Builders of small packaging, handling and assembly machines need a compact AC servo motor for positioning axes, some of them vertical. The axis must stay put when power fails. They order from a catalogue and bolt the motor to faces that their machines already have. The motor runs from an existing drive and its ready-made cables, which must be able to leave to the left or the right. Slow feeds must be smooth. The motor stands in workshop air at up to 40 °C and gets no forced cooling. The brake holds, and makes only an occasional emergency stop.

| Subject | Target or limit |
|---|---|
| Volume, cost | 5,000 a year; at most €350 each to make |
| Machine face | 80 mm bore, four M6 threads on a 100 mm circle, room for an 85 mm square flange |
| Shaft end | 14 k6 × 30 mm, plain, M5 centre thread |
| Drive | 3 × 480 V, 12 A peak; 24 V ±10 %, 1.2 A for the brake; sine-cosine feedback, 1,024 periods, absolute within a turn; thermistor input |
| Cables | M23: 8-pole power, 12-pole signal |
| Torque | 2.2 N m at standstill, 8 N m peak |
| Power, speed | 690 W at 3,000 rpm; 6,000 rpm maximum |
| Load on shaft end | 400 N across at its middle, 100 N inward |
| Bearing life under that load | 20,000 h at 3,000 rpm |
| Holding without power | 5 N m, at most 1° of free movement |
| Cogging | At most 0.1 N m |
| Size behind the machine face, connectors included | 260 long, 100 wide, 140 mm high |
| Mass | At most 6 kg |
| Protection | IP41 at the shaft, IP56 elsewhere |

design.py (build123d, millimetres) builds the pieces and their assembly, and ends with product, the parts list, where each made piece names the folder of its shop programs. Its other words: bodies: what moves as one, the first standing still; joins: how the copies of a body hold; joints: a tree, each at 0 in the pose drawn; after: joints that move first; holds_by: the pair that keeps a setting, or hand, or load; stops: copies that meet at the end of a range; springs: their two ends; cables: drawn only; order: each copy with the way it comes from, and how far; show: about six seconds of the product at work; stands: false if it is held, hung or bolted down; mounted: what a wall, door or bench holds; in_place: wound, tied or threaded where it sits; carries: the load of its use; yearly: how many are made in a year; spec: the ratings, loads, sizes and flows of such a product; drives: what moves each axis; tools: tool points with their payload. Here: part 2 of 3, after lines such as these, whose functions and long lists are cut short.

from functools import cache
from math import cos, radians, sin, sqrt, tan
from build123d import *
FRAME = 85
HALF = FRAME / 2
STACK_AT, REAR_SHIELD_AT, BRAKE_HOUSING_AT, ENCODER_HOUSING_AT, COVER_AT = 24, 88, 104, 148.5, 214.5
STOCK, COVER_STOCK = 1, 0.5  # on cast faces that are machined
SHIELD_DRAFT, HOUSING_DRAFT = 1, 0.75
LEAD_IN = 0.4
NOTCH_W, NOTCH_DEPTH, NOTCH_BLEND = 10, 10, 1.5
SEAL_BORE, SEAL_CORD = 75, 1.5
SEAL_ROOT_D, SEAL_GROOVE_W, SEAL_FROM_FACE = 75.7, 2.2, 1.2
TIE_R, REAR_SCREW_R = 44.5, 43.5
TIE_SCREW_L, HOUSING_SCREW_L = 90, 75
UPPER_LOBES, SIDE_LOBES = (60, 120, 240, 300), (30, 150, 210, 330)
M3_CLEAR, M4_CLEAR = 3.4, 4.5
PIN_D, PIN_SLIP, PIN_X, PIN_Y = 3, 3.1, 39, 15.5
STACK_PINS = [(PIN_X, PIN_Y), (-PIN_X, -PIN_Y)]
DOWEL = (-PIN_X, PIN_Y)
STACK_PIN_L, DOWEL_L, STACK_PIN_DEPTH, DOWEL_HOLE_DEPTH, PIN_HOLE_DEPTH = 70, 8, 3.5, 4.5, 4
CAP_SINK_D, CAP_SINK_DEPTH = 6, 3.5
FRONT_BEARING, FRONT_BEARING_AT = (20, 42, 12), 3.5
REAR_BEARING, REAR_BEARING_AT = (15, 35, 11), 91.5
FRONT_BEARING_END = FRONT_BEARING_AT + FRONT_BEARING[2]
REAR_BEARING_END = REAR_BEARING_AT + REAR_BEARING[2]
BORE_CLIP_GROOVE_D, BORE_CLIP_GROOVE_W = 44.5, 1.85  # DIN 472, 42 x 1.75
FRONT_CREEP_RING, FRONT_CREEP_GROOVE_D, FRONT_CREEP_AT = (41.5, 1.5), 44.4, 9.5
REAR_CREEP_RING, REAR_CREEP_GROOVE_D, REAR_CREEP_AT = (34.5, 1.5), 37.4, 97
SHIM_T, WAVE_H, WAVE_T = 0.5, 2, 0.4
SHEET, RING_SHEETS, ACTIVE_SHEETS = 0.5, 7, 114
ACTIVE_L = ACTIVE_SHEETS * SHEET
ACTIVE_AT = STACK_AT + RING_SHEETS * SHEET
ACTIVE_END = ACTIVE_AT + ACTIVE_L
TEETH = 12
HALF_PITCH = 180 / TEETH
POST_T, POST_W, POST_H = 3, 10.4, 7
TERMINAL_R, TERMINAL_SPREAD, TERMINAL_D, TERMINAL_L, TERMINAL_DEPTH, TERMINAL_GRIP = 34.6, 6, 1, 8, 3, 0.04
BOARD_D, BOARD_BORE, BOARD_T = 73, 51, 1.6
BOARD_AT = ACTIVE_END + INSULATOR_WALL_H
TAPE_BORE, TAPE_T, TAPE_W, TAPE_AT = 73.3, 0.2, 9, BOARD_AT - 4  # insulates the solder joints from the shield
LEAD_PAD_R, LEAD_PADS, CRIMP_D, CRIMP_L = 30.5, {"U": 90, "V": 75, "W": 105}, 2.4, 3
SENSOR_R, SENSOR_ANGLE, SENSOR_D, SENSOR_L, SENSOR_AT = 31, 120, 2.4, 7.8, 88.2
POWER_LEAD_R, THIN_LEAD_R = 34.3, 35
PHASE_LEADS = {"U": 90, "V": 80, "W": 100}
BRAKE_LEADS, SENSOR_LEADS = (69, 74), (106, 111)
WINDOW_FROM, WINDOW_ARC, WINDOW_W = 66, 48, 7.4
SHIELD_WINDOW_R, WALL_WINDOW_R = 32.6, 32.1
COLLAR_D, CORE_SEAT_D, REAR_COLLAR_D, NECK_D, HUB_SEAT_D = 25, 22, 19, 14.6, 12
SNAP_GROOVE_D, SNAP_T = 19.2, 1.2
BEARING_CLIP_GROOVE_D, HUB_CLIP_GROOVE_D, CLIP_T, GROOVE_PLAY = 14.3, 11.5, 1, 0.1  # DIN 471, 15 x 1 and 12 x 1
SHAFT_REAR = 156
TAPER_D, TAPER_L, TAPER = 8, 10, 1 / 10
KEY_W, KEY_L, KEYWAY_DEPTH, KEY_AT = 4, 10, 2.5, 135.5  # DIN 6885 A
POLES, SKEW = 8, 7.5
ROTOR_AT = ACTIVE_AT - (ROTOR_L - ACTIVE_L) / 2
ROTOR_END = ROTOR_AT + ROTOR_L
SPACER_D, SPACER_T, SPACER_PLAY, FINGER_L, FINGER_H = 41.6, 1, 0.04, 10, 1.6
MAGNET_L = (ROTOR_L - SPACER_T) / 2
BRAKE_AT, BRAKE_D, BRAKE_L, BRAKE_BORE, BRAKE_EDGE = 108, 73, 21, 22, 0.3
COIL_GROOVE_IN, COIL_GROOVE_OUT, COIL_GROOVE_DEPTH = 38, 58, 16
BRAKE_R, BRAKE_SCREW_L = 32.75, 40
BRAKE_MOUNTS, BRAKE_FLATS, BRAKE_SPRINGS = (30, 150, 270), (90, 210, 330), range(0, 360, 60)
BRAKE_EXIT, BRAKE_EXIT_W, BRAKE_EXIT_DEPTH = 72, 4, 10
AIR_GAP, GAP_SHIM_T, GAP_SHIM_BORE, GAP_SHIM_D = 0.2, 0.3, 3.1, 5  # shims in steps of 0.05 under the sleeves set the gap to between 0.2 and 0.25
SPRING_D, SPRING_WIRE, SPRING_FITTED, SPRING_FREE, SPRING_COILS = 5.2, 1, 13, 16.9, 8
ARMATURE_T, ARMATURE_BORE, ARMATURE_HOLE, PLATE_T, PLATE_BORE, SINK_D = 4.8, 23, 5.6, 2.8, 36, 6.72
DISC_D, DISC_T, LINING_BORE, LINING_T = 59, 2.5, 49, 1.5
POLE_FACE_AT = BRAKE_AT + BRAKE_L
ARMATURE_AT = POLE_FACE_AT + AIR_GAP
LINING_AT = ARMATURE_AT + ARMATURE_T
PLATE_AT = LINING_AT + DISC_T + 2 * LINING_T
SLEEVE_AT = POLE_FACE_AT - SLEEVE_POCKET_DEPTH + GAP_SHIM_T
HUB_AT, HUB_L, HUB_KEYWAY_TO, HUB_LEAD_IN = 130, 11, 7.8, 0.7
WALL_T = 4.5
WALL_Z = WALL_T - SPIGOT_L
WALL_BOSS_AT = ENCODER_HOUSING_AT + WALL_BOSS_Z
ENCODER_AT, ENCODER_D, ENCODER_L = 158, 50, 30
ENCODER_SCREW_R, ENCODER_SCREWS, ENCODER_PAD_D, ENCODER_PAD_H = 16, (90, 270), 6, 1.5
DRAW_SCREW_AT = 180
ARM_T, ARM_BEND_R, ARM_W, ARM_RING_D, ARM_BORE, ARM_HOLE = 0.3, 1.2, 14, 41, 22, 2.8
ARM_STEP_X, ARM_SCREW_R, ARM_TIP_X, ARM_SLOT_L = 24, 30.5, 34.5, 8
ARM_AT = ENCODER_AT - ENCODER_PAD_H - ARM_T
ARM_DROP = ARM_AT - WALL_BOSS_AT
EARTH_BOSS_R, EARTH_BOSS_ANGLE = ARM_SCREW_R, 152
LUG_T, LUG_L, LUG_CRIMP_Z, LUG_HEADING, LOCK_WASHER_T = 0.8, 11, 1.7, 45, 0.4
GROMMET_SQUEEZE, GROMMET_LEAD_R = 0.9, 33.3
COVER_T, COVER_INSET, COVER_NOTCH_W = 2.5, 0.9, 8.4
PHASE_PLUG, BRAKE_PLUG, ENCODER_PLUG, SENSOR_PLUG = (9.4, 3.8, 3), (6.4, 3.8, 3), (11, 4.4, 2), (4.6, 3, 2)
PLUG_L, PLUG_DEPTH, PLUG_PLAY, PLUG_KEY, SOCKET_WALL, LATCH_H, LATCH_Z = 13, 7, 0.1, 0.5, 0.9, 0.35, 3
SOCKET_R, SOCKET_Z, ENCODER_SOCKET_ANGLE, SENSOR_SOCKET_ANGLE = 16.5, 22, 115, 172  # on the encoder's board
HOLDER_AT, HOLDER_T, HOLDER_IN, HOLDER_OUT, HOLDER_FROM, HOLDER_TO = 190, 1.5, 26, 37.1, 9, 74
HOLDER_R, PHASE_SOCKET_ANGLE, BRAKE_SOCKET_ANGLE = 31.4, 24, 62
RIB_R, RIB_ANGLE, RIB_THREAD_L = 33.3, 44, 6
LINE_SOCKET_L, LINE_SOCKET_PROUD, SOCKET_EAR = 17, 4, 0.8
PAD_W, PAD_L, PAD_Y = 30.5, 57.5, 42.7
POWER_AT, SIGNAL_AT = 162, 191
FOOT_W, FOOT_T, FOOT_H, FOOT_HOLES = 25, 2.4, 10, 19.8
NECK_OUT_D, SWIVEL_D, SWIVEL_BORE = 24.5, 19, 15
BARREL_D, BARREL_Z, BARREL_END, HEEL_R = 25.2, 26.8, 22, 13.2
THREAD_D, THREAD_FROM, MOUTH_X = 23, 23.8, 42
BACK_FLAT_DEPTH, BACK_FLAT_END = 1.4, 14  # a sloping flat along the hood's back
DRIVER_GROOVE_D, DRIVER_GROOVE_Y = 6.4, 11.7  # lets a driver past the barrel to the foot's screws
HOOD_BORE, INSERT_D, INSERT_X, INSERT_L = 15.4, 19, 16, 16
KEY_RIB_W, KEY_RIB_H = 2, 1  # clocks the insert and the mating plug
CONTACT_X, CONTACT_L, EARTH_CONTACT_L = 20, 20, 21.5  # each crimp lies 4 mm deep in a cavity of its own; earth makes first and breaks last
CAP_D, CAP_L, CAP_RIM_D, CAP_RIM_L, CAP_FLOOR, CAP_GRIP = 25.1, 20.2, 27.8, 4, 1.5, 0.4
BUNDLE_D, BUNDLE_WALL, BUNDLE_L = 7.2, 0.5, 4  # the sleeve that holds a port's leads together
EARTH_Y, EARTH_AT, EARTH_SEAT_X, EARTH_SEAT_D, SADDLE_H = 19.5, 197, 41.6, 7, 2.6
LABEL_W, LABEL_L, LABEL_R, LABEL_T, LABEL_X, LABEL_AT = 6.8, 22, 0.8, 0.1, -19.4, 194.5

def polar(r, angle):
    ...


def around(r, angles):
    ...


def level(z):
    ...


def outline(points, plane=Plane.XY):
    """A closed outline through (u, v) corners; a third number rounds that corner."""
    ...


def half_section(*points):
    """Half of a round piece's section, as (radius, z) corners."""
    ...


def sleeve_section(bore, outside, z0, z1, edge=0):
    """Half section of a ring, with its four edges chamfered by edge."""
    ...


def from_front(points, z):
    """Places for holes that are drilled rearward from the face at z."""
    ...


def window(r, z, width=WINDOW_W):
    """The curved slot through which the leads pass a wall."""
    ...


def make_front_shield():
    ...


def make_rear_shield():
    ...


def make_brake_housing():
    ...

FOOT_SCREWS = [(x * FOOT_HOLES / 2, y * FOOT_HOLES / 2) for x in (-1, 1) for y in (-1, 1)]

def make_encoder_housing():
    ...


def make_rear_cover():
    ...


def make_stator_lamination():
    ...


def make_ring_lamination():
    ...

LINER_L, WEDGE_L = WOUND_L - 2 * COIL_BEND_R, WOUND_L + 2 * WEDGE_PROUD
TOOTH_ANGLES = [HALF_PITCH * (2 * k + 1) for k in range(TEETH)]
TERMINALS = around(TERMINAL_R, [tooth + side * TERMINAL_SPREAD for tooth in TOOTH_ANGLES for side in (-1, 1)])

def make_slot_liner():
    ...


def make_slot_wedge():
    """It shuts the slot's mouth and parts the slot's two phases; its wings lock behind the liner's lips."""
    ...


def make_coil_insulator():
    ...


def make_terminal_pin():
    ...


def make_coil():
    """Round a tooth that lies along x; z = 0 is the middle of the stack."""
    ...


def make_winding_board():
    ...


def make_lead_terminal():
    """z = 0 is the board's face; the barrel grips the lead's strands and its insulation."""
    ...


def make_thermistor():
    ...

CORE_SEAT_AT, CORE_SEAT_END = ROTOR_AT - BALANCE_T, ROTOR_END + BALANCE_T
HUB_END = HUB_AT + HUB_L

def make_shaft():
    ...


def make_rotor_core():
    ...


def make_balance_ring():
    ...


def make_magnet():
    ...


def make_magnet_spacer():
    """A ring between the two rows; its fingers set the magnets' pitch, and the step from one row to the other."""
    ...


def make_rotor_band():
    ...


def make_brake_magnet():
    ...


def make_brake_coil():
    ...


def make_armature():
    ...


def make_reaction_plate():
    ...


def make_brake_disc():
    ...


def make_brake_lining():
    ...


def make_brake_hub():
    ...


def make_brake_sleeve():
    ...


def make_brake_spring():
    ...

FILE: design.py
# ---------------------------------------------------------------- encoder

@cache
def make_torque_arm():
    """z = 0 is the ring's underside; the feet lie ARM_DROP below it."""
    t, r, x = ARM_T, ARM_BEND_R, ARM_STEP_X
    with BuildPart() as arm:
        with BuildSketch():
            Circle(ARM_RING_D / 2)
            Circle(ARM_BORE / 2, mode=Mode.SUBTRACT)
        extrude(amount=t)
        leg = half_section((ARM_BORE / 2 + 2, t), (x + t, t, r + t), (x + t, t - ARM_DROP, r), (ARM_TIP_X, t - ARM_DROP), (ARM_TIP_X, -ARM_DROP),
                           (x, -ARM_DROP, r + t), (x, 0, r), (ARM_BORE / 2 + 2, 0))
        for angle in (0, 180):
            extrude(leg.rotate(Axis.Z, angle), amount=ARM_W / 2, both=True)
        with Locations(around(ENCODER_SCREW_R, ENCODER_SCREWS)):
            Hole(ARM_HOLE / 2)
        # Slots let the encoder be turned into line with the magnets
        with BuildSketch(level(-ARM_DROP)):
            with PolarLocations(ARM_SCREW_R, 2):
                SlotOverall(ARM_SLOT_L, M3_CLEAR, rotation=90)
        extrude(amount=t, mode=Mode.SUBTRACT)
    return arm.part


@cache
def make_encoder_body():
    r = ENCODER_D / 2
    with BuildPart() as body:
        revolve(half_section((6.03, 0), (r - 0.5, 0), (r, 0.5), (r, 19), (r - 1, 19), (r - 1, 20.4), (r - 3, 20.4), (r - 3, 13), (6.03, 13)), Axis.Z)
        with Locations(from_front(around(ENCODER_SCREW_R, ENCODER_SCREWS), 0)):
            Cylinder(ENCODER_PAD_D / 2, ENCODER_PAD_H, align=(Align.CENTER, Align.CENTER, Align.MIN))
        with Locations(from_front(around(ENCODER_SCREW_R, ENCODER_SCREWS), -ENCODER_PAD_H)):
            Hole(2.5 / 2, 6.5)
    return body.part


@cache
def make_encoder_hub():
    nose, seat = SHAFT_REAR - ENCODER_AT, DRAW_SCREW_AT - ENCODER_AT
    with BuildPart() as hub:
        revolve(half_section((2.15, nose - TAPER_L), ((TAPER_D - TAPER * TAPER_L) / 2, nose - TAPER_L), (TAPER_D / 2, nose), (TAPER_D / 2, -1.2), (7.5, -1.2), (7.5, -0.1),
                             (6, -0.1), (6, 13.1), (10, 13.1), (10, 16), (5.5, 16), (5.5, 27), (3.8, 27), (3.8, seat), (2.15, seat)), Axis.Z)
    return hub.part


@cache
def make_code_disc():
    return make_ring(11, 41, 1)


def facing_out(r, angle, z=0):
    """The place of a plug or socket: its width lies round the axis and its key outward."""
    return Location((*polar(r, angle), z), (0, 0, angle - 90))


def plug_section(plug, play=0):
    width, height, _ = plug
    with BuildSketch() as section:
        Rectangle(width + play, height + play)
        with Locations((width / 4, height / 2)):
            Rectangle(1.2 + play, 2 * PLUG_KEY + play)
    return section.sketch


def socket_size(plug, play=0):
    return plug[0] + 2 * SOCKET_WALL + play, plug[1] + 2 * (SOCKET_WALL + PLUG_KEY / 2) + play


def barb(width, face, z):
    """A catch on the face y = -face that holds at z and ramps in from below."""
    with BuildPart() as catch:
        extrude(outline([(-face, z - 1.5), (-face, z), (-face - LATCH_H, z)], Plane.YZ), amount=width / 2, both=True)
    return catch.part


@cache
def make_plug(plug):
    """z = 0 is its nose; its crimp contacts are not drawn."""
    with BuildPart() as body:
        extrude(plug_section(plug), amount=PLUG_L)
        chamfer(body.edges().filter_by(Axis.Y).group_by(Axis.Z)[0].filter_by(lambda edge: edge.length > 2), LEAD_IN)
        add(barb(2, plug[1] / 2, LATCH_Z))
    return body.part


def socket_for(plug, length):
    """z = 0 is its mouth; the plug's latch springs into a window in its wall."""
    with BuildPart() as socket:
        Box(*socket_size(plug), length, align=(Align.CENTER, Align.CENTER, Align.MAX))
        extrude(plug_section(plug, PLUG_PLAY), amount=-PLUG_DEPTH, mode=Mode.SUBTRACT)
        with Locations((0, 0, LATCH_Z - PLUG_DEPTH + PLUG_PLAY / 2)):
            Box(2.4, plug[1], 2, align=(Align.CENTER, Align.MAX, Align.MAX), mode=Mode.SUBTRACT)
    return socket.part


@cache
def make_line_socket(plug):
    """z = 0 is its mouth; the holder is caught between its ears and two barbs."""
    width, height = socket_size(plug)
    with BuildPart() as socket:
        add(socket_for(plug, LINE_SOCKET_L))
        with Locations((0, 0, -LINE_SOCKET_PROUD)):
            Box(width + 2 * SOCKET_EAR, height, 2, align=(Align.CENTER, Align.CENTER, Align.MAX))
        extrude(plug_section(plug, PLUG_PLAY), amount=-PLUG_DEPTH, mode=Mode.SUBTRACT)
        for angle in (-90, 90):
            add(barb(2, width / 2, LINE_SOCKET_PROUD - HOLDER_T - PLUG_PLAY / 2).rotate(Axis.Y, 180).rotate(Axis.Z, angle))
    return socket.part


LINE_SOCKETS = [(PHASE_PLUG, PHASE_SOCKET_ANGLE), (BRAKE_PLUG, BRAKE_SOCKET_ANGLE)]
BOARD_SOCKETS = [(ENCODER_PLUG, ENCODER_SOCKET_ANGLE), (SENSOR_PLUG, SENSOR_SOCKET_ANGLE)]


@cache
def make_socket_holder():
    """Its outer edge follows the housing's bore, which keeps it from turning on its screw."""
    with BuildPart() as holder:
        with BuildSketch() as blank:
            Circle(HOLDER_OUT)
            Circle(HOLDER_IN, mode=Mode.SUBTRACT)
            add(outline([(0, 0), *around(2 * HOLDER_OUT, (HOLDER_FROM, HOLDER_TO))]), mode=Mode.INTERSECT)
            fillet(blank.vertices(), 1.5)
            for plug, angle in LINE_SOCKETS:
                with Locations(facing_out(HOLDER_R, angle)):
                    Rectangle(*socket_size(plug, PLUG_PLAY), mode=Mode.SUBTRACT)
            with Locations(polar(RIB_R, RIB_ANGLE)):
                Circle(M3_CLEAR / 2, mode=Mode.SUBTRACT)
        extrude(amount=HOLDER_T)
    return holder.part


@cache
def make_encoder_board():
    """The thermistor's socket is looped through to two ways of the ten-way socket."""
    height = ENCODER_L - SOCKET_Z
    with BuildPart() as board:
        revolve(sleeve_section(14, ENCODER_D - 2.4, 0, 1.6), Axis.Z)
        with BuildSketch(level(1.6)):
            with PolarLocations(15, 3, 230, 240):
                Rectangle(7, 7)
        extrude(amount=1.4)
        for plug, angle in BOARD_SOCKETS:
            with Locations(facing_out(SOCKET_R, angle, 1.6 + height)):
                add(socket_for(plug, height))
    return board.part


@cache
def make_encoder_cap():
    r = ENCODER_D / 2
    with BuildPart() as cap:
        revolve(half_section((r - 1, 19), (r, 19), (r, ENCODER_L, 1.5), (4.2, ENCODER_L), (4.2, ENCODER_L - 1), (r - 1, ENCODER_L - 1)), Axis.Z)
        with BuildSketch(level(ENCODER_L)):
            for plug, angle in BOARD_SOCKETS:
                with Locations(facing_out(SOCKET_R, angle)):
                    Rectangle(*socket_size(plug, 0.4))
        extrude(amount=-1, mode=Mode.SUBTRACT)
    return cap.part


POWER_LEAD_D, BRAKE_LEAD_D, SENSOR_LEAD_D, ENCODER_LEAD_D = 1.8, 1.2, 1, 0.9
GROMMET_HOLES = [(a, d) for angles, d in ((PHASE_LEADS.values(), POWER_LEAD_D), (BRAKE_LEADS, BRAKE_LEAD_D), (SENSOR_LEADS, SENSOR_LEAD_D)) for a in angles]
GROMMET_LIP_T = 1.2


@cache
def make_lead_grommet():
    """z = 0 is the rear face of the wall that it plugs."""
    with BuildPart() as grommet:
        extrude(window(WALL_WINDOW_R, 0, WINDOW_W + GROMMET_SQUEEZE), amount=-WALL_T, taper=4)
        extrude(window(WALL_WINDOW_R - 0.4, 0, WINDOW_W + GROMMET_SQUEEZE + 1.2), amount=GROMMET_LIP_T)
        for angle, d in GROMMET_HOLES:
            with Locations(polar(GROMMET_LEAD_R, angle)):
                Hole(d / 2)
    return grommet.part


@cache
def make_earth_lug():
    with BuildPart() as lug:
        with BuildSketch():
            Circle(3)
            Rectangle(LUG_L, 3.2, align=(Align.MIN, Align.CENTER))
            Circle(3.2 / 2, mode=Mode.SUBTRACT)
        extrude(amount=LUG_T)
        with BuildSketch(Plane.YZ.offset(LUG_L - 5)):
            with Locations((0, LUG_CRIMP_Z)):
                Circle(1.5)
        extrude(amount=5)
    return lug.part


# ---------------------------------------------------------------- receptacles

SWIVEL_SEAL_Z, SWIVEL_RING_Z = 7.5, 4.3
FOOT_SEAL = (18, 1.5)
SWIVEL_SEAL = (16, 1.5)
DRIVER_GROOVES = [(FOOT_HOLES / 2, side * DRIVER_GROOVE_Y) for side in (-1, 1)]


@cache
def make_receptacle_foot():
    r = SWIVEL_D / 2 + 0.03
    with BuildPart() as foot:
        Cylinder(NECK_OUT_D / 2, FOOT_H, align=(Align.CENTER, Align.CENTER, Align.MIN))
        chamfer(foot.edges().sort_by(Axis.Z)[-1], 0.3)
        with Locations(FOOT_SCREWS):
            Hole(3.1)
        with BuildSketch():
            RectangleRounded(FOOT_W, FOOT_W, 2.5)
        extrude(amount=FOOT_T)
        with Locations(FOOT_SCREWS):
            Hole(3.2 / 2)
        revolve(half_section((0, 0), (SWIVEL_BORE / 2, 0), (SWIVEL_BORE / 2, 2), (r, 2), (r, FOOT_H - LEAD_IN), (r + LEAD_IN, FOOT_H), (0, FOOT_H)), Axis.Z, mode=Mode.SUBTRACT)
        revolve(sleeve_section(SWIVEL_D, SWIVEL_D + 1.2, SWIVEL_RING_Z - 0.45, SWIVEL_RING_Z + 0.45), Axis.Z, mode=Mode.SUBTRACT)
        revolve(sleeve_section(FOOT_SEAL[0] - 0.6, FOOT_SEAL[0] + 3.6, 0, 1.15), Axis.Z, mode=Mode.SUBTRACT)
    return foot.part


@cache
def hood_skin():
    """The hood as one solid: a barrel with a rounded heel and a slanting skirt."""
    with BuildPart() as hood:
        with BuildSketch(Plane.YZ.offset(-HEEL_R - 1)):
            with Locations((0, BARREL_Z)):
                Circle(BARREL_D / 2)
        extrude(amount=BARREL_END + HEEL_R + 1)
        with BuildSketch():
            Circle(HEEL_R)
            Rectangle(2 * BARREL_END, 2 * HEEL_R, align=(Align.MIN, Align.CENTER))
        extrude(amount=2 * BARREL_Z, mode=Mode.INTERSECT)
        with BuildPart() as skirt:
            Cylinder(HEEL_R - 0.3, 2 * BARREL_Z, align=(Align.CENTER, Align.CENTER, Align.MIN))
            band = half_section((-14, BARREL_Z - 16.5), (2, BARREL_Z - 0.5), (0, BARREL_Z + 1.5), (-14, BARREL_Z - 12.5))
            extrude(band, amount=HEEL_R + 1, both=True, mode=Mode.INTERSECT)
    return hood.part


@cache
def make_receptacle_neck():
    r = SWIVEL_D / 2
    with BuildPart() as neck:
        revolve(half_section((0, 2.1), (r - LEAD_IN, 2.1), (r, 2.1 + LEAD_IN), (r, FOOT_H), (NECK_OUT_D / 2 - 0.3, FOOT_H), (NECK_OUT_D / 2, FOOT_H + 0.3),
                             (NECK_OUT_D / 2, BARREL_Z - 4), (0, BARREL_Z - 4)), Axis.Z)
        add(hood_skin(), mode=Mode.SUBTRACT)
        Hole(SWIVEL_BORE / 2)
        with Locations(DRIVER_GROOVES):
            Hole(DRIVER_GROOVE_D / 2)
        revolve(sleeve_section(SWIVEL_D - 2.3, SWIVEL_D + 1, SWIVEL_SEAL_Z - 1.05, SWIVEL_SEAL_Z + 1.05), Axis.Z, mode=Mode.SUBTRACT)
        revolve(sleeve_section(SWIVEL_D - 2.2, SWIVEL_D + 1, SWIVEL_RING_Z - 0.45, SWIVEL_RING_Z + 0.45), Axis.Z, mode=Mode.SUBTRACT)
    return neck.part


@cache
def make_receptacle_hood():
    barrel = Axis((0, 0, BARREL_Z), (1, 0, 0))
    along = lambda *points: half_section(*[(x, BARREL_Z + r) for x, r in points])
    with BuildPart() as hood:
        add(hood_skin())
        revolve(along((BARREL_END, 0), (BARREL_END, 11.7), (BARREL_END + 0.6, 11.7), (BARREL_END + 0.6, 12.3), (THREAD_FROM, 12.3), (THREAD_FROM, THREAD_D / 2),
                      (THREAD_FROM + 8, THREAD_D / 2), (THREAD_FROM + 8.6, 10.9), (MOUTH_X, 10.9), (MOUTH_X, 0)), barrel)
        revolve(along((-8.5, 0), (-8.5, HOOD_BORE / 2), (INSERT_X, HOOD_BORE / 2), (INSERT_X, INSERT_D / 2), (MOUTH_X - LEAD_IN, INSERT_D / 2), (MOUTH_X, INSERT_D / 2 + LEAD_IN), (MOUTH_X, 0)), barrel, mode=Mode.SUBTRACT)
        with Locations((0, 0, BARREL_Z - 1)):
            Cylinder(SWIVEL_BORE / 2, BARREL_Z, align=(Align.CENTER, Align.CENTER, Align.MAX), mode=Mode.SUBTRACT)
        with Locations(DRIVER_GROOVES):
            Hole(DRIVER_GROOVE_D / 2)
        back = along((-HEEL_R, BARREL_D / 2 - BACK_FLAT_DEPTH), (BACK_FLAT_END, BARREL_D / 2 + 0.05), (-HEEL_R, BARREL_D))
        extrude(back, amount=BARREL_D / 2, both=True, mode=Mode.SUBTRACT)
        with Locations((INSERT_X, 0, BARREL_Z + INSERT_D / 2 - KEY_RIB_H)):
            Box(MOUTH_X - INSERT_X - 1, KEY_RIB_W, KEY_RIB_H + 0.5, align=(Align.MIN, Align.CENTER, Align.MIN))
    return hood.part


# Contacts, as (across, up) on the barrel's axis
# The earth pin stands between the phases and the brake; a phase pin is 3.1 mm from the shell and 7.5 mm from the brake's pins
POWER_PINS, EARTH_PIN = around(5.4, (270, 338, 202)), (0, 0.5)  # U, V, W
BRAKE_PINS = around(6.6, (76, 104, 48, 132))  # the last two are spare
SIGNAL_PINS = around(6, range(10, 370, 40)) + around(2.2, (90, 210, 330))  # two are spare


def insert_with(contacts):
    with BuildPart() as insert:
        revolve(half_section((0, 0), (INSERT_D / 2 - LEAD_IN, 0), (INSERT_D / 2, LEAD_IN), (INSERT_D / 2, INSERT_L), (0, INSERT_L)), Axis.Z)
        for places, d in contacts:
            with Locations(places):
                Hole(d / 2)
        with Locations((0, INSERT_D / 2 - KEY_RIB_H - 0.05)):
            Box(KEY_RIB_W + 0.1, 2 * KEY_RIB_H, INSERT_L, align=(Align.CENTER, Align.MIN, Align.MIN), mode=Mode.SUBTRACT)
    return insert.part


@cache
def make_power_insert():
    return insert_with([([*POWER_PINS, EARTH_PIN], 3), (BRAKE_PINS, 1.8)])


@cache
def make_signal_insert():
    return insert_with([(SIGNAL_PINS, 1.8)])


@cache
def make_contact(pin, crimp, length=CONTACT_L):
    shoulder = INSERT_X + INSERT_L - CONTACT_X
    with BuildPart() as contact:
        revolve(half_section((0, 0), (crimp / 2, 0), (crimp / 2, shoulder), (pin / 2, shoulder), (pin / 2, length, pin * 0.4), (0, length)), Axis.Z)
    return contact.part


CAP_RIM_Z = CAP_L - CAP_RIM_L


@cache
def make_cap():
    """z = 0 is its mouth; it pushes over the M23 thread."""
    grip = (THREAD_D - CAP_GRIP) / 2
    with BuildPart() as cap:
        with BuildSketch(level(CAP_RIM_Z)):
            Circle(CAP_RIM_D / 2)
            for side in (0, 180):
                with PolarLocations(CAP_RIM_D / 2 + 0.2, 7, side - 27, 63):
                    Circle(0.75, mode=Mode.SUBTRACT)
        extrude(amount=CAP_RIM_L, taper=1.5)
        revolve(half_section((0, 0), (CAP_D / 2 - 0.2, 0), (CAP_D / 2, CAP_RIM_Z), (0, CAP_RIM_Z)), Axis.Z)
        revolve(half_section((0, 0), (grip + 0.25, 0), (grip + 0.09, 0.6), (grip - 0.14, CAP_L - CAP_FLOOR, 0.5), (0, CAP_L - CAP_FLOOR)), Axis.Z, mode=Mode.SUBTRACT)
    return cap.part


@cache
def make_label():
    with BuildPart() as label:
        with BuildSketch():
            RectangleRounded(LABEL_W, LABEL_L, LABEL_R)
        extrude(amount=LABEL_T)
    return label.part


@cache
def make_earth_saddle():
    with BuildPart() as saddle:
        revolve(half_section((1.6, 0), (3, 0), (3, 0.9), (2.3, 0.9), (2.3, SADDLE_H - 0.8), (3, SADDLE_H - 0.8), (3, SADDLE_H), (1.6, SADDLE_H)), Axis.Z)
    return saddle.part


# ---------------------------------------------------------------- standard parts

@cache
def make_ring(bore, outside, width, edge=0):
    with BuildPart() as ring:
        revolve(sleeve_section(bore, outside, 0, width, edge), Axis.Z)
    return ring.part


@cache
def make_inner_ring(bearing, shoulder):
    a, b, width = bearing[0] / 2, shoulder / 2, bearing[2]
    with BuildPart() as ring:
        revolve(half_section((a + 0.3, 0), (b, 0), (b, width), (a + 0.3, width), (a, width - 0.3), (a, 0.3)), Axis.Z)
    return ring.part


@cache
def make_outer_ring(bearing, shoulder, land):
    """With the balls and both seals, which lie 0.3 below its faces."""
    _, outside, width = bearing
    a, b, c = shoulder / 2 + 0.05, land / 2, outside / 2
    with BuildPart() as ring:
        revolve(half_section((a, 0.3), (b, 0.3), (b, 0), (c - 0.3, 0), (c, 0.3), (c, width - 0.3), (c - 0.3, width), (b, width), (b, width - 0.3), (a, width - 0.3)), Axis.Z)
    return ring.part


@cache
def make_o_ring(bore, cord):
    with BuildPart() as ring:
        Torus((bore + cord) / 2, cord / 2)
    return ring.part


@cache
def make_clip(groove, band, thickness, lug=0):
    """An open retaining ring; band is its radial width, negative for a ring in a bore."""
    r = groove / 2
    with BuildPart() as clip:
        with BuildSketch():
            Circle(max(r, r + band))
            Circle(min(r, r + band), mode=Mode.SUBTRACT)
            if lug:
                eye_r = r + (lug / 2 + 0.1) * (1 if band > 0 else -1)
                with Locations([(side * (1 + lug / 2), -sqrt(eye_r**2 - (1 + lug / 2) ** 2)) for side in (-1, 1)]):
                    Circle(lug / 2)
                    Circle(lug / 4.5, mode=Mode.SUBTRACT)
            Rectangle(2.4, 2 * r + 10, align=(Align.CENTER, Align.MAX), mode=Mode.SUBTRACT)
        extrude(amount=thickness)
    return clip.part


@cache
def make_wave_spring():
    """Three waves, drawn 0.2 into the shim and into the seat's floor."""
    rise = (WAVE_H + 0.4 - WAVE_T) / 2
    rim = lambda r: Edge.make_spline([(*polar(r, a), rise * (1 - cos(radians(3 * a))) - 0.2) for a in range(0, 360, 15)], periodic=True)
    with BuildPart() as spring:
        add(Solid.extrude(Face.make_surface_from_curves(rim(14.2), rim(17.2)), (0, 0, WAVE_T)))
    return spring.part


@cache
def make_pin(length):
    r = PIN_D / 2
    with BuildPart() as pin:
        revolve(half_section((0, 0), (r - 0.3, 0), (r, 0.3), (r, length - 0.3), (r - 0.3, length), (0, length)), Axis.Z)
    return pin.part


@cache
def make_key():
    with BuildPart() as key:
        with BuildSketch(Plane((0, 0, 0), x_dir=(0, 0, 1), z_dir=(1, 0, 0))):
            SlotOverall(KEY_L, KEY_W)
        extrude(amount=KEY_W)
    return key.part


# Screw heads: diameter, height, socket across flats
CAP_HEADS = {3: (5.5, 3, 2.5), 4: (7, 4, 3)}
BUTTON_HEADS = {3: (5.7, 1.65, 2), 4: (7.2, 2.2, 2.5)}
PAN_HEADS = {2.5: (5, 2.1), 3: (5.6, 2.4)}


def shank(d, length):
    return [(0, -length), (0.38 * d, -length), (d / 2, 0.12 * d - length), (d / 2, 0)]


def domed(d, length, head, height, rim, top):
    with BuildSketch(Plane.XZ) as section:
        with BuildLine():
            Polyline((top / 2, height), (0, height), *shank(d, length), (head / 2, 0), (head / 2, rim))
            RadiusArc((head / 2, rim), (top / 2, height), -0.6 * head)
        make_face()
    return section.sketch


@cache
def make_cap_screw(d, length):
    head, height, key = CAP_HEADS[d]
    with BuildPart() as screw:
        revolve(half_section(*shank(d, length), (head / 2, 0), (head / 2, 0.9 * height), (head / 2 - 0.1 * height, height), (0, height)), Axis.Z)
        with BuildSketch(level(height)):
            RegularPolygon(key / 2, 6, major_radius=False)
        extrude(amount=-0.55 * height, mode=Mode.SUBTRACT)
    return screw.part


@cache
def make_button_screw(d, length):
    head, height, key = BUTTON_HEADS[d]
    with BuildPart() as screw:
        revolve(domed(d, length, head, height, 0.15 * height, 0.42 * head), Axis.Z)
        with BuildSketch(level(height)):
            RegularPolygon(key / 2, 6, major_radius=False)
        extrude(amount=-0.6 * height, mode=Mode.SUBTRACT)
    return screw.part


@cache
def make_countersunk_screw(length):
    with BuildPart() as screw:
        revolve(half_section(*shank(3, length)[:-1], (3 / 2, (3 - SINK_D) / 2), (SINK_D / 2, 0), (0, 0)), Axis.Z)
        with BuildSketch():
            RegularPolygon(2 / 2, 6, major_radius=False)
        extrude(amount=-1.3, mode=Mode.SUBTRACT)
    return screw.part


@cache
def make_pan_screw(d, length):
    head, height = PAN_HEADS[d]
    with BuildPart() as screw:
        revolve(domed(d, length, head, height, 0.45 * height, 0.58 * head), Axis.Z)
        with BuildSketch(level(height)):
            Rectangle(d, 0.2 * d)
            Rectangle(0.2 * d, d)
        extrude(amount=-0.55 * height, mode=Mode.SUBTRACT)
    return screw.part


# ---------------------------------------------------------------- assembly

MOTOR = Plane((0, 0, HALF), x_dir=(-1, 0, 0), z_dir=(0, 1, 0)).location
FORWARD = Rot(0, 180, 0)
PAD_Z = HALF + PAD_Y
POWER, SIGNAL = Location((0, POWER_AT, PAD_Z)), Location((0, SIGNAL_AT, PAD_Z), (0, 0, 90))
EARTH = MOTOR * Location((EARTH_SEAT_X, EARTH_Y, EARTH_AT), (0, 90, 0))
LABEL_Z = FRAME - (LABEL_AT - ENCODER_HOUSING_AT + STOCK) * tan(radians(HOUSING_DRAFT))
SEAL_MIDDLE = SEAL_FROM_FACE + SEAL_GROOVE_W / 2
HOUSING_SCREW_AT = ENCODER_HOUSING_AT - CAP_SINK_DEPTH
LINE_MOUTH_AT = HOLDER_AT + LINE_SOCKET_PROUD
LINE_PLUG_AT, BOARD_PLUG_AT = LINE_MOUTH_AT - PLUG_DEPTH, ENCODER_AT + ENCODER_L - PLUG_DEPTH


def at(station, place=(0, 0), angle=0):
    """A place in the motor: how far behind the flange face, where in the section, and how far turned."""
    return MOTOR * Location((*place, station), (0, 0, angle))


def in_barrel(elbow, x, place=(0, 0), angle=0):
    return elbow * Plane((x, 0, BARREL_Z), x_dir=(0, 1, 0), z_dir=(1, 0, 0)).location * Location((*place, 0), (0, 0, angle))


if __name__ == "__main__":
    ring_stations = [start + k * SHEET for start in (STACK_AT, ACTIVE_END) for k in range(RING_SHEETS)]
    seal_stations = [BRAKE_HOUSING_AT + SEAL_MIDDLE, ENCODER_HOUSING_AT - SEAL_MIDDLE, COVER_AT - SEAL_MIDDLE]
    assembly = Compound(children=[
        at(0) * make_front_shield(),  # Front shield-1
        *[at(z) * make_ring_lamination() for z in ring_stations],  # Ring lamination
        *[at(ACTIVE_AT + k * SHEET) * make_stator_lamination() for k in range(ACTIVE_SHEETS)],  # Stator lamination
        *[at(STACK_AT - STACK_PIN_DEPTH, p) * make_pin(STACK_PIN_L) for p in STACK_PINS],  # Stack pin
        *[at(ACTIVE_AT - (LINER_L - ACTIVE_L) / 2, angle=a - HALF_PITCH) * make_slot_liner() for a in TOOTH_ANGLES],  # Slot liner
        at(ACTIVE_AT) * FORWARD * make_coil_insulator(),  # Coil insulator-1
        at(ACTIVE_END) * make_coil_insulator(),  # Coil insulator-2
        *[at(ACTIVE_AT + ACTIVE_L / 2, angle=a) * make_coil() for a in TOOTH_ANGLES],  # Coil
        *[at(ACTIVE_AT - (WEDGE_L - ACTIVE_L) / 2, angle=a - HALF_PITCH) * make_slot_wedge() for a in TOOTH_ANGLES],  # Slot wedge
        *[at(ACTIVE_END + POST_H - TERMINAL_DEPTH, p) * make_terminal_pin() for p in TERMINALS],  # Terminal pin
        *[at(BOARD_AT + BOARD_T, p) * make_lead_terminal() for p in around(LEAD_PAD_R, LEAD_PADS.values())],  # Lead terminal
        at(SENSOR_AT, polar(SENSOR_R, SENSOR_ANGLE)) * make_thermistor(),  # Thermistor-1
        at(BOARD_AT) * make_winding_board(),  # Winding board-1
        at(TAPE_AT) * make_ring(TAPE_BORE, TAPE_BORE + 2 * TAPE_T, TAPE_W),  # Rim tape-1
        at(REAR_SHIELD_AT) * make_rear_shield(),  # Rear shield-1
        *[at(NOTCH_DEPTH, p) * FORWARD * make_button_screw(4, TIE_SCREW_L) for p in around(TIE_R, UPPER_LOBES)],  # Tie screw
        at(0) * make_shaft(),  # Shaft-1
        at(ROTOR_AT) * make_rotor_core(),  # Rotor core-1
        *[at(z) * make_balance_ring() for z in (CORE_SEAT_AT, ROTOR_END)],  # Balance ring
        at(ROTOR_AT + MAGNET_L) * make_magnet_spacer(),  # Magnet spacer-1
        *[at(ROTOR_AT + row * (MAGNET_L + SPACER_T), angle=k * 360 / POLES + row * SKEW) * make_magnet() for row in (0, 1) for k in range(POLES)],  # Magnet

        at(ROTOR_AT) * make_rotor_band(),  # Rotor band-1
        at(FRONT_BEARING_AT) * make_inner_ring(FRONT_BEARING, 27),  # Front inner ring-1
        at(FRONT_BEARING_AT) * make_outer_ring(FRONT_BEARING, 27, 36),  # Front outer ring-1
        at(FRONT_BEARING_END) * make_clip(BORE_CLIP_GROOVE_D, -3.6, 1.75, 5.6),  # Bore circlip-1
        at(FRONT_BEARING_AT - SNAP_T) * make_clip(SNAP_GROOVE_D, 1.75, SNAP_T),  # Snap ring-1
        at(REAR_BEARING_AT) * make_inner_ring(REAR_BEARING, 21.4),  # Rear inner ring-1
        at(REAR_BEARING_AT) * make_outer_ring(REAR_BEARING, 21.4, 29.5),  # Rear outer ring-1
        at(REAR_BEARING_END) * make_clip(BEARING_CLIP_GROOVE_D, 2, CLIP_T, 3.6),  # Bearing circlip-1
        at(FRONT_CREEP_AT) * make_o_ring(*FRONT_CREEP_RING),  # Front bearing O-ring-1
        at(REAR_CREEP_AT) * make_o_ring(*REAR_CREEP_RING),  # Bearing O-ring-1
        at(REAR_BEARING_END) * make_ring(28, 34.8, SHIM_T),  # Shim-1
        at(REAR_BEARING_END + SHIM_T) * make_wave_spring(),  # Wave spring-1
        at(BRAKE_AT) * make_brake_magnet(),  # Brake magnet-1
        at(POLE_FACE_AT - COIL_GROOVE_DEPTH) * make_brake_coil(),  # Brake coil-1
        *[at(ARMATURE_AT - SPRING_FITTED, p) * make_brake_spring() for p in around(BRAKE_R, BRAKE_SPRINGS)],  # Brake spring
        at(ARMATURE_AT) * make_armature(),  # Armature-1
        at(LINING_AT + LINING_T) * make_brake_disc(),  # Brake disc-1
        at(LINING_AT + LINING_T) * FORWARD * make_brake_lining(),  # Brake lining-1
        at(PLATE_AT - LINING_T) * make_brake_lining(),  # Brake lining-2
        *[at(SLEEVE_AT, p) * make_brake_sleeve() for p in around(BRAKE_R, BRAKE_MOUNTS)],  # Brake sleeve
        *[at(SLEEVE_AT - GAP_SHIM_T, p) * make_ring(GAP_SHIM_BORE, GAP_SHIM_D, GAP_SHIM_T) for p in around(BRAKE_R, BRAKE_MOUNTS)],  # Gap shim
        at(PLATE_AT) * make_reaction_plate(),  # Reaction plate-1
        *[at(PLATE_AT + PLATE_T, p) * make_countersunk_screw(BRAKE_SCREW_L) for p in around(BRAKE_R, BRAKE_MOUNTS)],  # Brake screw
        at(KEY_AT, (HUB_SEAT_D / 2 - KEYWAY_DEPTH, 0)) * make_key(),  # Key-1
        at(HUB_AT) * make_brake_hub(),  # Brake hub-1
        at(HUB_END) * make_clip(HUB_CLIP_GROOVE_D, 1.7, CLIP_T, 3.3),  # Hub circlip-1
        at(BRAKE_HOUSING_AT) * make_brake_housing(),  # Brake housing-1
        *[at(HOUSING_SCREW_AT, p) * make_cap_screw(3, 50) for p in around(REAR_SCREW_R, SIDE_LOBES)],  # Brake housing screw
        *[at(z - DOWEL_HOLE_DEPTH, DOWEL) * make_pin(DOWEL_L) for z in (BRAKE_HOUSING_AT, ENCODER_HOUSING_AT)],  # Dowel
        *[at(z) * make_o_ring(SEAL_BORE, SEAL_CORD) for z in seal_stations],  # Housing O-ring
        at(ENCODER_HOUSING_AT) * make_encoder_housing(),  # Encoder housing-1
        *[at(COVER_AT, p) * make_button_screw(4, HOUSING_SCREW_L) for p in around(REAR_SCREW_R, UPPER_LOBES)],  # Encoder housing screw
        at(ENCODER_HOUSING_AT + WALL_Z) * make_lead_grommet(),  # Lead grommet-1
        at(WALL_BOSS_AT, polar(EARTH_BOSS_R, EARTH_BOSS_ANGLE), LUG_HEADING) * make_earth_lug(),  # Earth lug-1
        at(WALL_BOSS_AT + LUG_T, polar(EARTH_BOSS_R, EARTH_BOSS_ANGLE)) * make_ring(3.2, 6, LOCK_WASHER_T),  # Lock washer-1
        at(WALL_BOSS_AT + LUG_T + LOCK_WASHER_T, polar(EARTH_BOSS_R, EARTH_BOSS_ANGLE)) * make_pan_screw(3, 8),  # Lug screw-1
        at(ENCODER_AT) * make_encoder_body(),  # Encoder body-1
        at(ENCODER_AT) * make_encoder_hub(),  # Encoder hub-1
        at(ENCODER_AT + 16) * make_code_disc(),  # Code disc-1
        at(ENCODER_AT + SOCKET_Z - 1.6) * make_encoder_board(),  # Encoder board-1
        at(ENCODER_AT) * make_encoder_cap(),  # Encoder cap-1
        MOTOR * facing_out(SOCKET_R, ENCODER_SOCKET_ANGLE, BOARD_PLUG_AT) * make_plug(ENCODER_PLUG),  # Encoder plug-1
        MOTOR * facing_out(SOCKET_R, SENSOR_SOCKET_ANGLE, BOARD_PLUG_AT) * make_plug(SENSOR_PLUG),  # Thermistor plug-1
        at(HOLDER_AT) * make_socket_holder(),  # Socket holder-1
        at(HOLDER_AT + HOLDER_T, polar(RIB_R, RIB_ANGLE)) * make_pan_screw(3, 6),  # Holder screw-1
        MOTOR * facing_out(HOLDER_R, PHASE_SOCKET_ANGLE, LINE_MOUTH_AT) * make_line_socket(PHASE_PLUG),  # Phase socket-1
        MOTOR * facing_out(HOLDER_R, PHASE_SOCKET_ANGLE, LINE_PLUG_AT) * make_plug(PHASE_PLUG),  # Phase plug-1
        MOTOR * facing_out(HOLDER_R, BRAKE_SOCKET_ANGLE, LINE_MOUTH_AT) * make_line_socket(BRAKE_PLUG),  # Brake socket-1
        MOTOR * facing_out(HOLDER_R, BRAKE_SOCKET_ANGLE, LINE_PLUG_AT) * make_plug(BRAKE_PLUG),  # Brake plug-1
        at(DRAW_SCREW_AT) * make_cap_screw(4, 45),  # Draw screw-1
        at(ARM_AT) * make_torque_arm(),  # Torque arm-1
        *[at(ARM_AT, p) * FORWARD * make_pan_screw(2.5, 5) for p in around(ENCODER_SCREW_R, ENCODER_SCREWS)],  # Encoder screw
        *[at(WALL_BOSS_AT + ARM_T, p) * make_pan_screw(3, 6) for p in around(ARM_SCREW_R, (0, 180))],  # Arm screw
        at(COVER_AT) * make_rear_cover(),  # Rear cover-1
        *[at(COVER_AT + COVER_T, p) * make_button_screw(3, 8) for p in around(REAR_SCREW_R, SIDE_LOBES)],  # Cover screw
        *[elbow * Pos(0, 0, 0.6) * make_o_ring(*FOOT_SEAL) for elbow in (POWER, SIGNAL)],  # Foot O-ring
        *[elbow * make_ring(BUNDLE_D, BUNDLE_D + 2 * BUNDLE_WALL, BUNDLE_L) for elbow in (POWER, SIGNAL)],  # Lead sleeve
        *[elbow * make_receptacle_foot() for elbow in (POWER, SIGNAL)],  # Receptacle foot
        *[elbow * Pos(*p, FOOT_T) * make_pan_screw(3, 6) for elbow in (POWER, SIGNAL) for p in FOOT_SCREWS],  # Foot screw
        *[elbow * make_receptacle_neck() for elbow in (POWER, SIGNAL)],  # Receptacle neck
        *[elbow * Pos(0, 0, SWIVEL_SEAL_Z) * make_o_ring(*SWIVEL_SEAL) for elbow in (POWER, SIGNAL)],  # Swivel O-ring
        *[elbow * Pos(0, 0, SWIVEL_RING_Z - 0.4) * make_clip(SWIVEL_D - 1.1, 1.1, 0.8) for elbow in (POWER, SIGNAL)],  # Swivel ring
        *[elbow * make_receptacle_hood() for elbow in (POWER, SIGNAL)],  # Receptacle hood
        in_barrel(POWER, INSERT_X) * make_power_insert(),  # Power insert-1
        in_barrel(SIGNAL, INSERT_X) * make_signal_insert(),  # Signal insert-1
        *[in_barrel(POWER, CONTACT_X, p) * make_contact(2, 3) for p in POWER_PINS],  # Power contact
        in_barrel(POWER, CONTACT_X, EARTH_PIN) * make_contact(2, 3, EARTH_CONTACT_L),  # Earth contact-1
        *[in_barrel(POWER, CONTACT_X, p) * make_contact(1, 1.8) for p in BRAKE_PINS],  # Brake contact
        *[in_barrel(SIGNAL, CONTACT_X, p) * make_contact(1, 1.8) for p in SIGNAL_PINS],  # Signal contact
        in_barrel(POWER, THREAD_FROM) * make_cap(),  # Cap-1
        in_barrel(SIGNAL, THREAD_FROM, angle=90) * make_cap(),  # Cap-2
        EARTH * make_earth_saddle(),  # Earth saddle-1
        EARTH * Pos(0, 0, SADDLE_H) * make_pan_screw(3, 8),  # Earth screw-1
        Location((LABEL_X, LABEL_AT, LABEL_Z), (-HOUSING_DRAFT, 0, 0)) * make_label(),  # Label-1
    ])


def numbered(piece, count, first=1):
    return [f"{piece}-{n}" for n in range(first, first + count)]


def made(folder, material, finish, **more):
    return {"folder": folder, "material": material, "finish": finish, **more}


def bought(name, finish, material, grams, **more):
    return {"bought": name, "finish": finish, "material": material, "grams": grams, **more}


def screw(name, finish="zinc steel"):
    return {"bought": name, "finish": finish}


def long_screw(length):
    thread = {"male": True, "d": 4, "pitch": 0.7, "from": [0, 0, 20 - length], "to": [0, 0, -length]}
    return bought(f"motor tie screw M4 x {length}, button head with hexagon socket, 8.8", "zinc steel", "bolt steel 23MnB4", length / 10, threads=[thread])


def tapped(d, pitch, places, z0, z1):
    return [{"male": False, "d": d, "pitch": pitch, "from": [x, y, z0], "to": [x, y, z1]} for x, y in places]


def spot(x, y, station):
    """A point of the motor's section, in the product's frame."""
    return [-x, station, HALF + y]


FRONT, REAR, UP, DOWN = [0, -1, 0], [0, 1, 0], [0, 0, 1], [0, 0, -1]


def put(copies, way, travel):
    return {"put": [copies] if isinstance(copies, str) else copies, "from": way, "travel": travel}


def outward(angle):
    x, y = polar(1, angle)
    return [-x, 0, y]


def lengthwise(r, angle, station):
    return ["frame", spot(*polar(r, angle), station), REAR]


def crosswise(r, angle, station, heading):
    return ["frame", spot(*polar(r, angle), station), outward(heading)]


def way_of(plug, r, angle, across, station, direction, row=0):
    """Where a lead meets a plug or socket, so many pitches from its middle."""
    return ["frame", list((MOTOR * facing_out(r, angle, station) * Pos(across * plug[2], row * plug[2])).position), direction]


def past_brake(r, angle):
    """From the armature's flat, over the reaction plate and through the grommet."""
    wall = ENCODER_HOUSING_AT + WALL_Z
    return [lengthwise(r, angle, LINING_AT), lengthwise(GROMMET_LEAD_R, angle, wall - WALL_T), lengthwise(GROMMET_LEAD_R, angle, wall + GROMMET_LIP_T)]


def to_contact(elbow, body, pin, in_sleeve=None):
    """Up through the port's sleeve and the swivel, and round the bend into a contact's cavity."""
    across, up = pin
    point = lambda *p: list((elbow * Pos(*p)).position)
    lane, forward = (-0.45 * up, 0.45 * across), list(elbow.x_axis.direction)
    held = in_sleeve or lane
    return [["frame", point(*held, 0), UP], ["frame", point(*held, BUNDLE_L), UP], [body, point(*lane, FOOT_H + 4), UP],
            [body, point(INSERT_X - 5, across, BARREL_Z + up), forward], [body, point(CONTACT_X, across, BARREL_Z + up), forward]]


def side_step(start, end):
    """Two even bends between two lengthwise runs."""
    a, b = Vector(start[1]), Vector(end[1])
    return [start, ["frame", list((a + b) / 2), list((2 * (b - a).normalized() - Vector(REAR)).normalized())], end]


def lead(d, colour, through):
    return {"d": d, "finish": f"{colour} plastic", "through": through}


LANE_R, LANE_AT = 27.3, 166  # the motor's leads run along the encoder, under the receptacles' leads
LINE_PLUG_END, LINE_SOCKET_END, BOARD_PLUG_END = LINE_PLUG_AT + PLUG_L, LINE_MOUTH_AT - LINE_SOCKET_L, BOARD_PLUG_AT + PLUG_L


def phase_leads(phase, colour, way, pin):
    """From the winding board to the phase plug, and from its socket to the power receptacle."""
    angle, lane = PHASE_LEADS[phase], 82 + 4 * way
    motor = [*side_step(lengthwise(LEAD_PAD_R, LEAD_PADS[phase], BOARD_AT + BOARD_T + CRIMP_L), lengthwise(POWER_LEAD_R, angle, BRAKE_AT + 1)), *past_brake(POWER_LEAD_R, angle),
             lengthwise(LANE_R, lane, LANE_AT), lengthwise(LANE_R, lane, LINE_PLUG_END - 2), crosswise(LANE_R, 50, LINE_PLUG_END + 10.5 + 1.8 * way, -36),
             way_of(PHASE_PLUG, HOLDER_R, PHASE_SOCKET_ANGLE, way, LINE_PLUG_END, FRONT)]
    pigtail = [way_of(PHASE_PLUG, HOLDER_R, PHASE_SOCKET_ANGLE, way, LINE_SOCKET_END, FRONT), crosswise(LANE_R, RIB_ANGLE + 3, POWER_AT + 3 - 2.2 * way, RIB_ANGLE + 85)]
    return [lead(POWER_LEAD_D, colour, motor), lead(POWER_LEAD_D, colour, pigtail + to_contact(POWER, "power elbow", pin))]


def brake_leads(side, angle, colour, pin):
    """From the coil to the brake plug, and from its socket to the power receptacle."""
    start, lane = BRAKE_EXIT + 1.4 * side, 79.5 + 1.5 * side
    motor = [crosswise(COIL_GROOVE_OUT / 2 - 0.1, start, POLE_FACE_AT - BRAKE_EXIT_DEPTH + 1.5, start), lengthwise(THIN_LEAD_R + 0.3, start, POLE_FACE_AT - 2),
             *past_brake(THIN_LEAD_R + 0.3, angle), lengthwise(LANE_R + 2, lane, LANE_AT), lengthwise(LANE_R + 2, lane + 7, LINE_PLUG_END),
             crosswise(LANE_R + 2.7, 74, LINE_PLUG_END + 6 + 0.8 * side, -8), way_of(BRAKE_PLUG, HOLDER_R, BRAKE_SOCKET_ANGLE, side / 2, LINE_PLUG_END, FRONT)]
    pigtail = [way_of(BRAKE_PLUG, HOLDER_R, BRAKE_SOCKET_ANGLE, side / 2, LINE_SOCKET_END, FRONT)]
    return [lead(BRAKE_LEAD_D, colour, motor), lead(BRAKE_LEAD_D, colour, pigtail + to_contact(POWER, "power elbow", pin))]


def sensor_lead(side, angle):
    return lead(SENSOR_LEAD_D, "white", [
        lengthwise(SENSOR_R, SENSOR_ANGLE + side, SENSOR_AT + SENSOR_L), lengthwise(THIN_LEAD_R, angle, BRAKE_AT), *past_brake(THIN_LEAD_R, angle),
        lengthwise(LANE_R, 150 + 2 * side, SIGNAL_AT - 6), lengthwise(LANE_R, 150 + 2 * side, BOARD_PLUG_END), crosswise(22, 160 + 2.5 * side, BOARD_PLUG_END + 6, -55),
        way_of(SENSOR_PLUG, SOCKET_R, SENSOR_SOCKET_ANGLE, -side / 2, BOARD_PLUG_END, FRONT)])


def encoder_lead(way, colour, pin):
    column, row = way // 2 - 2, way % 2 - 0.5
    start = way_of(ENCODER_PLUG, SOCKET_R, ENCODER_SOCKET_ANGLE, column, BOARD_PLUG_END, REAR, row)
    crest = way_of(ENCODER_PLUG, SOCKET_R + 6, ENCODER_SOCKET_ANGLE, column, BOARD_PLUG_END + 6 - 2 * row, UP)
    return lead(ENCODER_LEAD_D, colour, [start, crest, *to_contact(SIGNAL, "signal elbow", pin)])


def earth_lead():
    crimp = at(WALL_BOSS_AT, polar(EARTH_BOSS_R, EARTH_BOSS_ANGLE), LUG_HEADING) * Pos(LUG_L, 0, LUG_CRIMP_Z)
    run = [["frame", list(crimp.position), outward(LUG_HEADING)], ["frame", spot(-9, 29.5, POWER_AT - 3), [-0.65, 0.45, 0.6]]]
    return lead(POWER_LEAD_D, "#9acd32", run + to_contact(POWER, "power elbow", EARTH_PIN, polar((BUNDLE_D - POWER_LEAD_D) / 2, 120)))


BLACK = "#2a2a2c paint"
RECEPTACLE = "M23 x 1 rotatable angled receptacle shell, IP67"
ENCODER = "sine-cosine motor feedback encoder, 50 mm, taper shaft, 1024 periods, single-turn absolute, 7 to 12 V 80 mA"
STACK = numbered("Ring lamination", RING_SHEETS) + numbered("Stator lamination", ACTIVE_SHEETS) + numbered("Ring lamination", RING_SHEETS, RING_SHEETS + 1)
COILS, LINERS, MAGNETS = numbered("Coil", TEETH), numbered("Slot liner", TEETH), numbered("Magnet", 2 * POLES)
WEDGES, PINS, LEAD_TERMINALS = numbered("Slot wedge", TEETH), numbered("Terminal pin", 2 * TEETH), numbered("Lead terminal", len(LEAD_PADS))
POWER_CONTACTS = numbered("Power contact", len(POWER_PINS)) + ["Earth contact-1"] + numbered("Brake contact", len(BRAKE_PINS))
SIGNAL_CONTACTS = numbered("Signal contact", len(SIGNAL_PINS))
ENCODER_PARTS = ["Encoder body-1", "Encoder hub-1", "Code disc-1", "Encoder board-1", "Encoder cap-1"]
ELBOWS = [(1, "power elbow", "Power insert-1", POWER_CONTACTS, [1, 0, 0]), (2, "signal elbow", "Signal insert-1", SIGNAL_CONTACTS, REAR)]
AXIS = [0, 0, HALF]

product = {
    "name": "AC servo motor SER3910 with holding brake",
    "yearly": 5000,
    "pieces": {
        "Front shield": made("front_shield", "aluminium A356", BLACK),
        "Rear shield": made("rear_shield", "aluminium A356", BLACK),
        "Brake housing": made("brake_housing", "aluminium A356", BLACK),
        "Encoder housing": made("encoder_housing", "aluminium A356", BLACK),
        "Rear cover": made("rear_cover", "aluminium A380", BLACK),
        "Stator lamination": made("stator_lamination", "electrical steel M400-50A", BLACK),
        "Ring lamination": made("ring_lamination", "steel DC01", BLACK),  # its faces are bare
        "Slot liner": made("slot_liner", "PPSU", "#e0c080 plastic"),
        "Slot wedge": made("slot_wedge", "PPSU", "#e0c080 plastic"),
        "Coil insulator": made("coil_insulator", "PPS-GF40", "#b89a6a plastic"),
        "Winding board": made("winding_board", "FR4", "green plastic"),
        "Shaft": made("shaft", "steel C45", "steel"),
        "Rotor core": made("rotor_core", "structural steel S355", "steel"),
        "Magnet spacer": made("magnet_spacer", "PPS-GF40", "#b89a6a plastic"),
        "Balance ring": made("balance_ring", "brass C360", "brass"),
        "Brake magnet": made("brake_magnet", "free-cutting steel 11SMnPb30", "zinc steel"),
        "Brake spring": made("brake_spring", "spring steel", "steel"),
        "Armature": made("armature", "mild steel S235", "blackened steel"),
        "Reaction plate": made("reaction_plate", "mild steel S235", "blackened steel"),
        "Brake disc": made("brake_disc", "stainless steel 430", "stainless steel"),
        "Brake lining": made("brake_lining", "bakelite", "#5a4632 plastic"),  # a fibre-filled phenolic friction compound for holding brakes, friction 0.4 at least
        "Brake sleeve": made("brake_sleeve", "stainless steel 303", "stainless steel"),
        "Brake hub": made("brake_hub", "sintered steel", "blackened steel"),
        "Torque arm": made("torque_arm", "stainless spring steel 301", "stainless steel"),
        "Socket holder": made("socket_holder", "galvanised steel DX51D", "zinc steel"),
        "Lead grommet": made("lead_grommet", "rubber FKM", "black rubber"),  # knife slits, not drawn, let the leads in from the side before it is pressed home
        "Cap": made("cap", "LDPE", "black plastic", flexible=True),
        "Label": made("label", "PET", "white plastic"),
        "Coil": bought("enamelled copper wire 0.315 mm grade 2 class H, 220 turns, 7.3 ohm", "copper", "copper", 24),
        "Brake coil": bought("self-bonding enamelled copper wire AWG 27, 960 turns, 24.3 ohm, brake coil 24 V 24 W", "copper", "copper", 133),
        "Terminal pin": bought("knurled terminal pin 1 x 8, tinned", "tin", "phosphor bronze", 0.05),
        "Lead terminal": bought("board-in crimp terminal 0.75 mm2 with insulation grip", "tin", "brass C260", 0.1),
        "Thermistor": bought("PTC thermistor 145 C, DIN 44081, reinforced insulation", "blue plastic", "resin", 0.2),  # a ceramic bead in a PTFE sleeve
        "Rim tape": bought("glass cloth insulating tape 0.2 x 9, class H, 3 kV", "white plastic", "fabric", 0.5),
        "Magnet": bought("NdFeB N38SH arc magnet 12.6 x 3 x 29.5, nickel plated", "nickel", "steel", 6.9),
        "Rotor band": bought("aramid tape in epoxy, wound 0.5 mm thick", "#d8c060 plastic", "fabric", 5.5),  # cured hard, and the resin also fills the gaps between the magnets
        "Front inner ring": {"bought": "BEARING 6004"},
        "Front outer ring": {"bought": "BEARING 6004"},
        "Rear inner ring": {"bought": "BEARING 6202"},
        "Rear outer ring": {"bought": "BEARING 6202"},
        "Bore circlip": bought("circlip DIN 472 42 x 1.75", "blackened steel", "spring steel", 5.4, flexible=True),
        "Snap ring": bought("snap ring SW 20 x 1.2", "blackened steel", "spring steel", 1, flexible=True),
        "Bearing circlip": bought("circlip DIN 471 15 x 1", "blackened steel", "spring steel", 0.7, flexible=True),
        "Hub circlip": bought("circlip DIN 471 12 x 1", "blackened steel", "spring steel", 0.5, flexible=True),
        "Shim": bought("shim ring 28 x 34.8 x 0.5", "steel", "spring steel", 1.3),  # its thickness is chosen to suit the stack's height
        "Gap shim": bought("shim ring 3.1 x 5 x 0.3", "steel", "spring steel", 0.03),
        "Wave spring": bought("wave spring washer 28.4 x 34.4 x 0.4, 70 N at 2 mm", "blackened steel", "spring steel", 0.9, flexible=True),
        "Key": bought("parallel key DIN 6885 A 4 x 4 x 10", "steel", "steel C45", 1.1),
        "Stack pin": {"bought": "ISO2338 3x70"},
        "Dowel": {"bought": "ISO2338 3x8"},
        "Tie screw": long_screw(TIE_SCREW_L),
        "Brake screw": screw("ISO10642 M3x40"),
        "Brake housing screw": screw("ISO4762 M3x50"),
        "Encoder housing screw": long_screw(HOUSING_SCREW_L),
        "Draw screw": screw("ISO4762 M4x45"),
        "Encoder screw": screw("ISO7045 M2.5x5"),
        "Arm screw": screw("ISO7045 M3x6"),
        "Holder screw": screw("ISO7045 M3x6"),
        "Lug screw": screw("ISO7045 M3x8"),
        "Cover screw": screw("ISO7380 M3x8"),
        "Foot screw": screw("ISO7045 M3x6"),
        "Earth screw": screw("ISO7045 M3x8"),
        "Earth saddle": bought("earth terminal clamping washer M3", "zinc steel", "steel", 0.3),
        "Lead sleeve": bought("heat-shrink sleeve 12.7 to 6.4, 135 C", "black plastic", "LDPE", 0.05),  # cross-linked polyolefin
        "Earth lug": bought("crimp ring lug DIN 46234 3-1, protective earth", "tin", "copper", 0.6),
        "Lock washer": bought("serrated lock washer DIN 6798 A 3.2", "zinc steel", "spring steel", 0.06),  # drawn flat and without its teeth
        "Housing O-ring": {"bought": "ORING 75x1.5", "material": "rubber FKM"},
        "Front bearing O-ring": {"bought": "ORING 41.5x1.5", "material": "rubber FKM"},
        "Bearing O-ring": {"bought": "ORING 34.5x1.5", "material": "rubber FKM"},
        "Foot O-ring": {"bought": "ORING 18x1.5", "material": "rubber FKM"},
        "Swivel O-ring": {"bought": "ORING 16x1.5", "material": "rubber FKM"},
        "Encoder body": bought(ENCODER, "aluminium", "aluminium 6061-T6", 75, threads=tapped(2.5, 0.45, around(ENCODER_SCREW_R, ENCODER_SCREWS), -ENCODER_PAD_H, 6.5 - ENCODER_PAD_H)),
        "Encoder hub": bought(ENCODER, "stainless steel", "stainless steel 303", 26),
        "Code disc": bought(ENCODER, "clear", "glass", 3),
        "Encoder board": bought(ENCODER, "green plastic", "FR4", 8),
        "Encoder cap": bought(ENCODER, "aluminium", "aluminium 5052-H32", 9),
        "Encoder plug": bought("keyed 10-way crimp plug, 2 mm pitch", "white plastic", "PA6 V0", 0.8),
        "Thermistor plug": bought("keyed 2-way crimp plug, 2 mm pitch", "white plastic", "PA6 V0", 0.2),
        "Phase plug": bought("keyed 3-way crimp plug, 3 mm pitch, 600 V 12 A, 125 C", "black plastic", "PA6 V0", 0.8),
        "Phase socket": bought("keyed 3-way crimp socket for panels, 3 mm pitch, 600 V 12 A, 125 C", "black plastic", "PA6 V0", 1.3),
        "Brake plug": bought("keyed 2-way crimp plug, 3 mm pitch, 600 V 5 A, 125 C", "black plastic", "PA6 V0", 0.5),
        "Brake socket": bought("keyed 2-way crimp socket for panels, 3 mm pitch, 600 V 5 A, 125 C", "black plastic", "PA6 V0", 0.9),
        "Receptacle foot": bought(RECEPTACLE, "zinc steel", "zinc", 13),
        "Receptacle neck": bought(RECEPTACLE, "zinc steel", "zinc", 18),
        "Receptacle hood": bought(RECEPTACLE, "zinc steel", "zinc", 70),
        "Swivel ring": bought("snap ring 19 x 0.8", "steel", "spring steel", 0.4, flexible=True),
        "Power insert": bought("M23 power insert, 8 poles, 630 V 28 A", "#d9731a plastic", "PA6-GF30 V0", 5),
        "Signal insert": bought("M23 signal insert, 12 poles, 160 V 7 A", "grey plastic", "PA6-GF30 V0", 5),
        "Power contact": bought("crimp contact pin 2 mm, 28 A", "gold", "brass C360", 0.9),
        "Earth contact": bought("crimp contact pin 2 mm, 28 A, leading, protective earth", "gold", "brass C360", 1),
        "Brake contact": bought("crimp contact pin 1 mm, 7 A", "gold", "brass C360", 0.3),
        "Signal contact": bought("crimp contact pin 1 mm, 7 A", "gold", "brass C360", 0.3),
    },
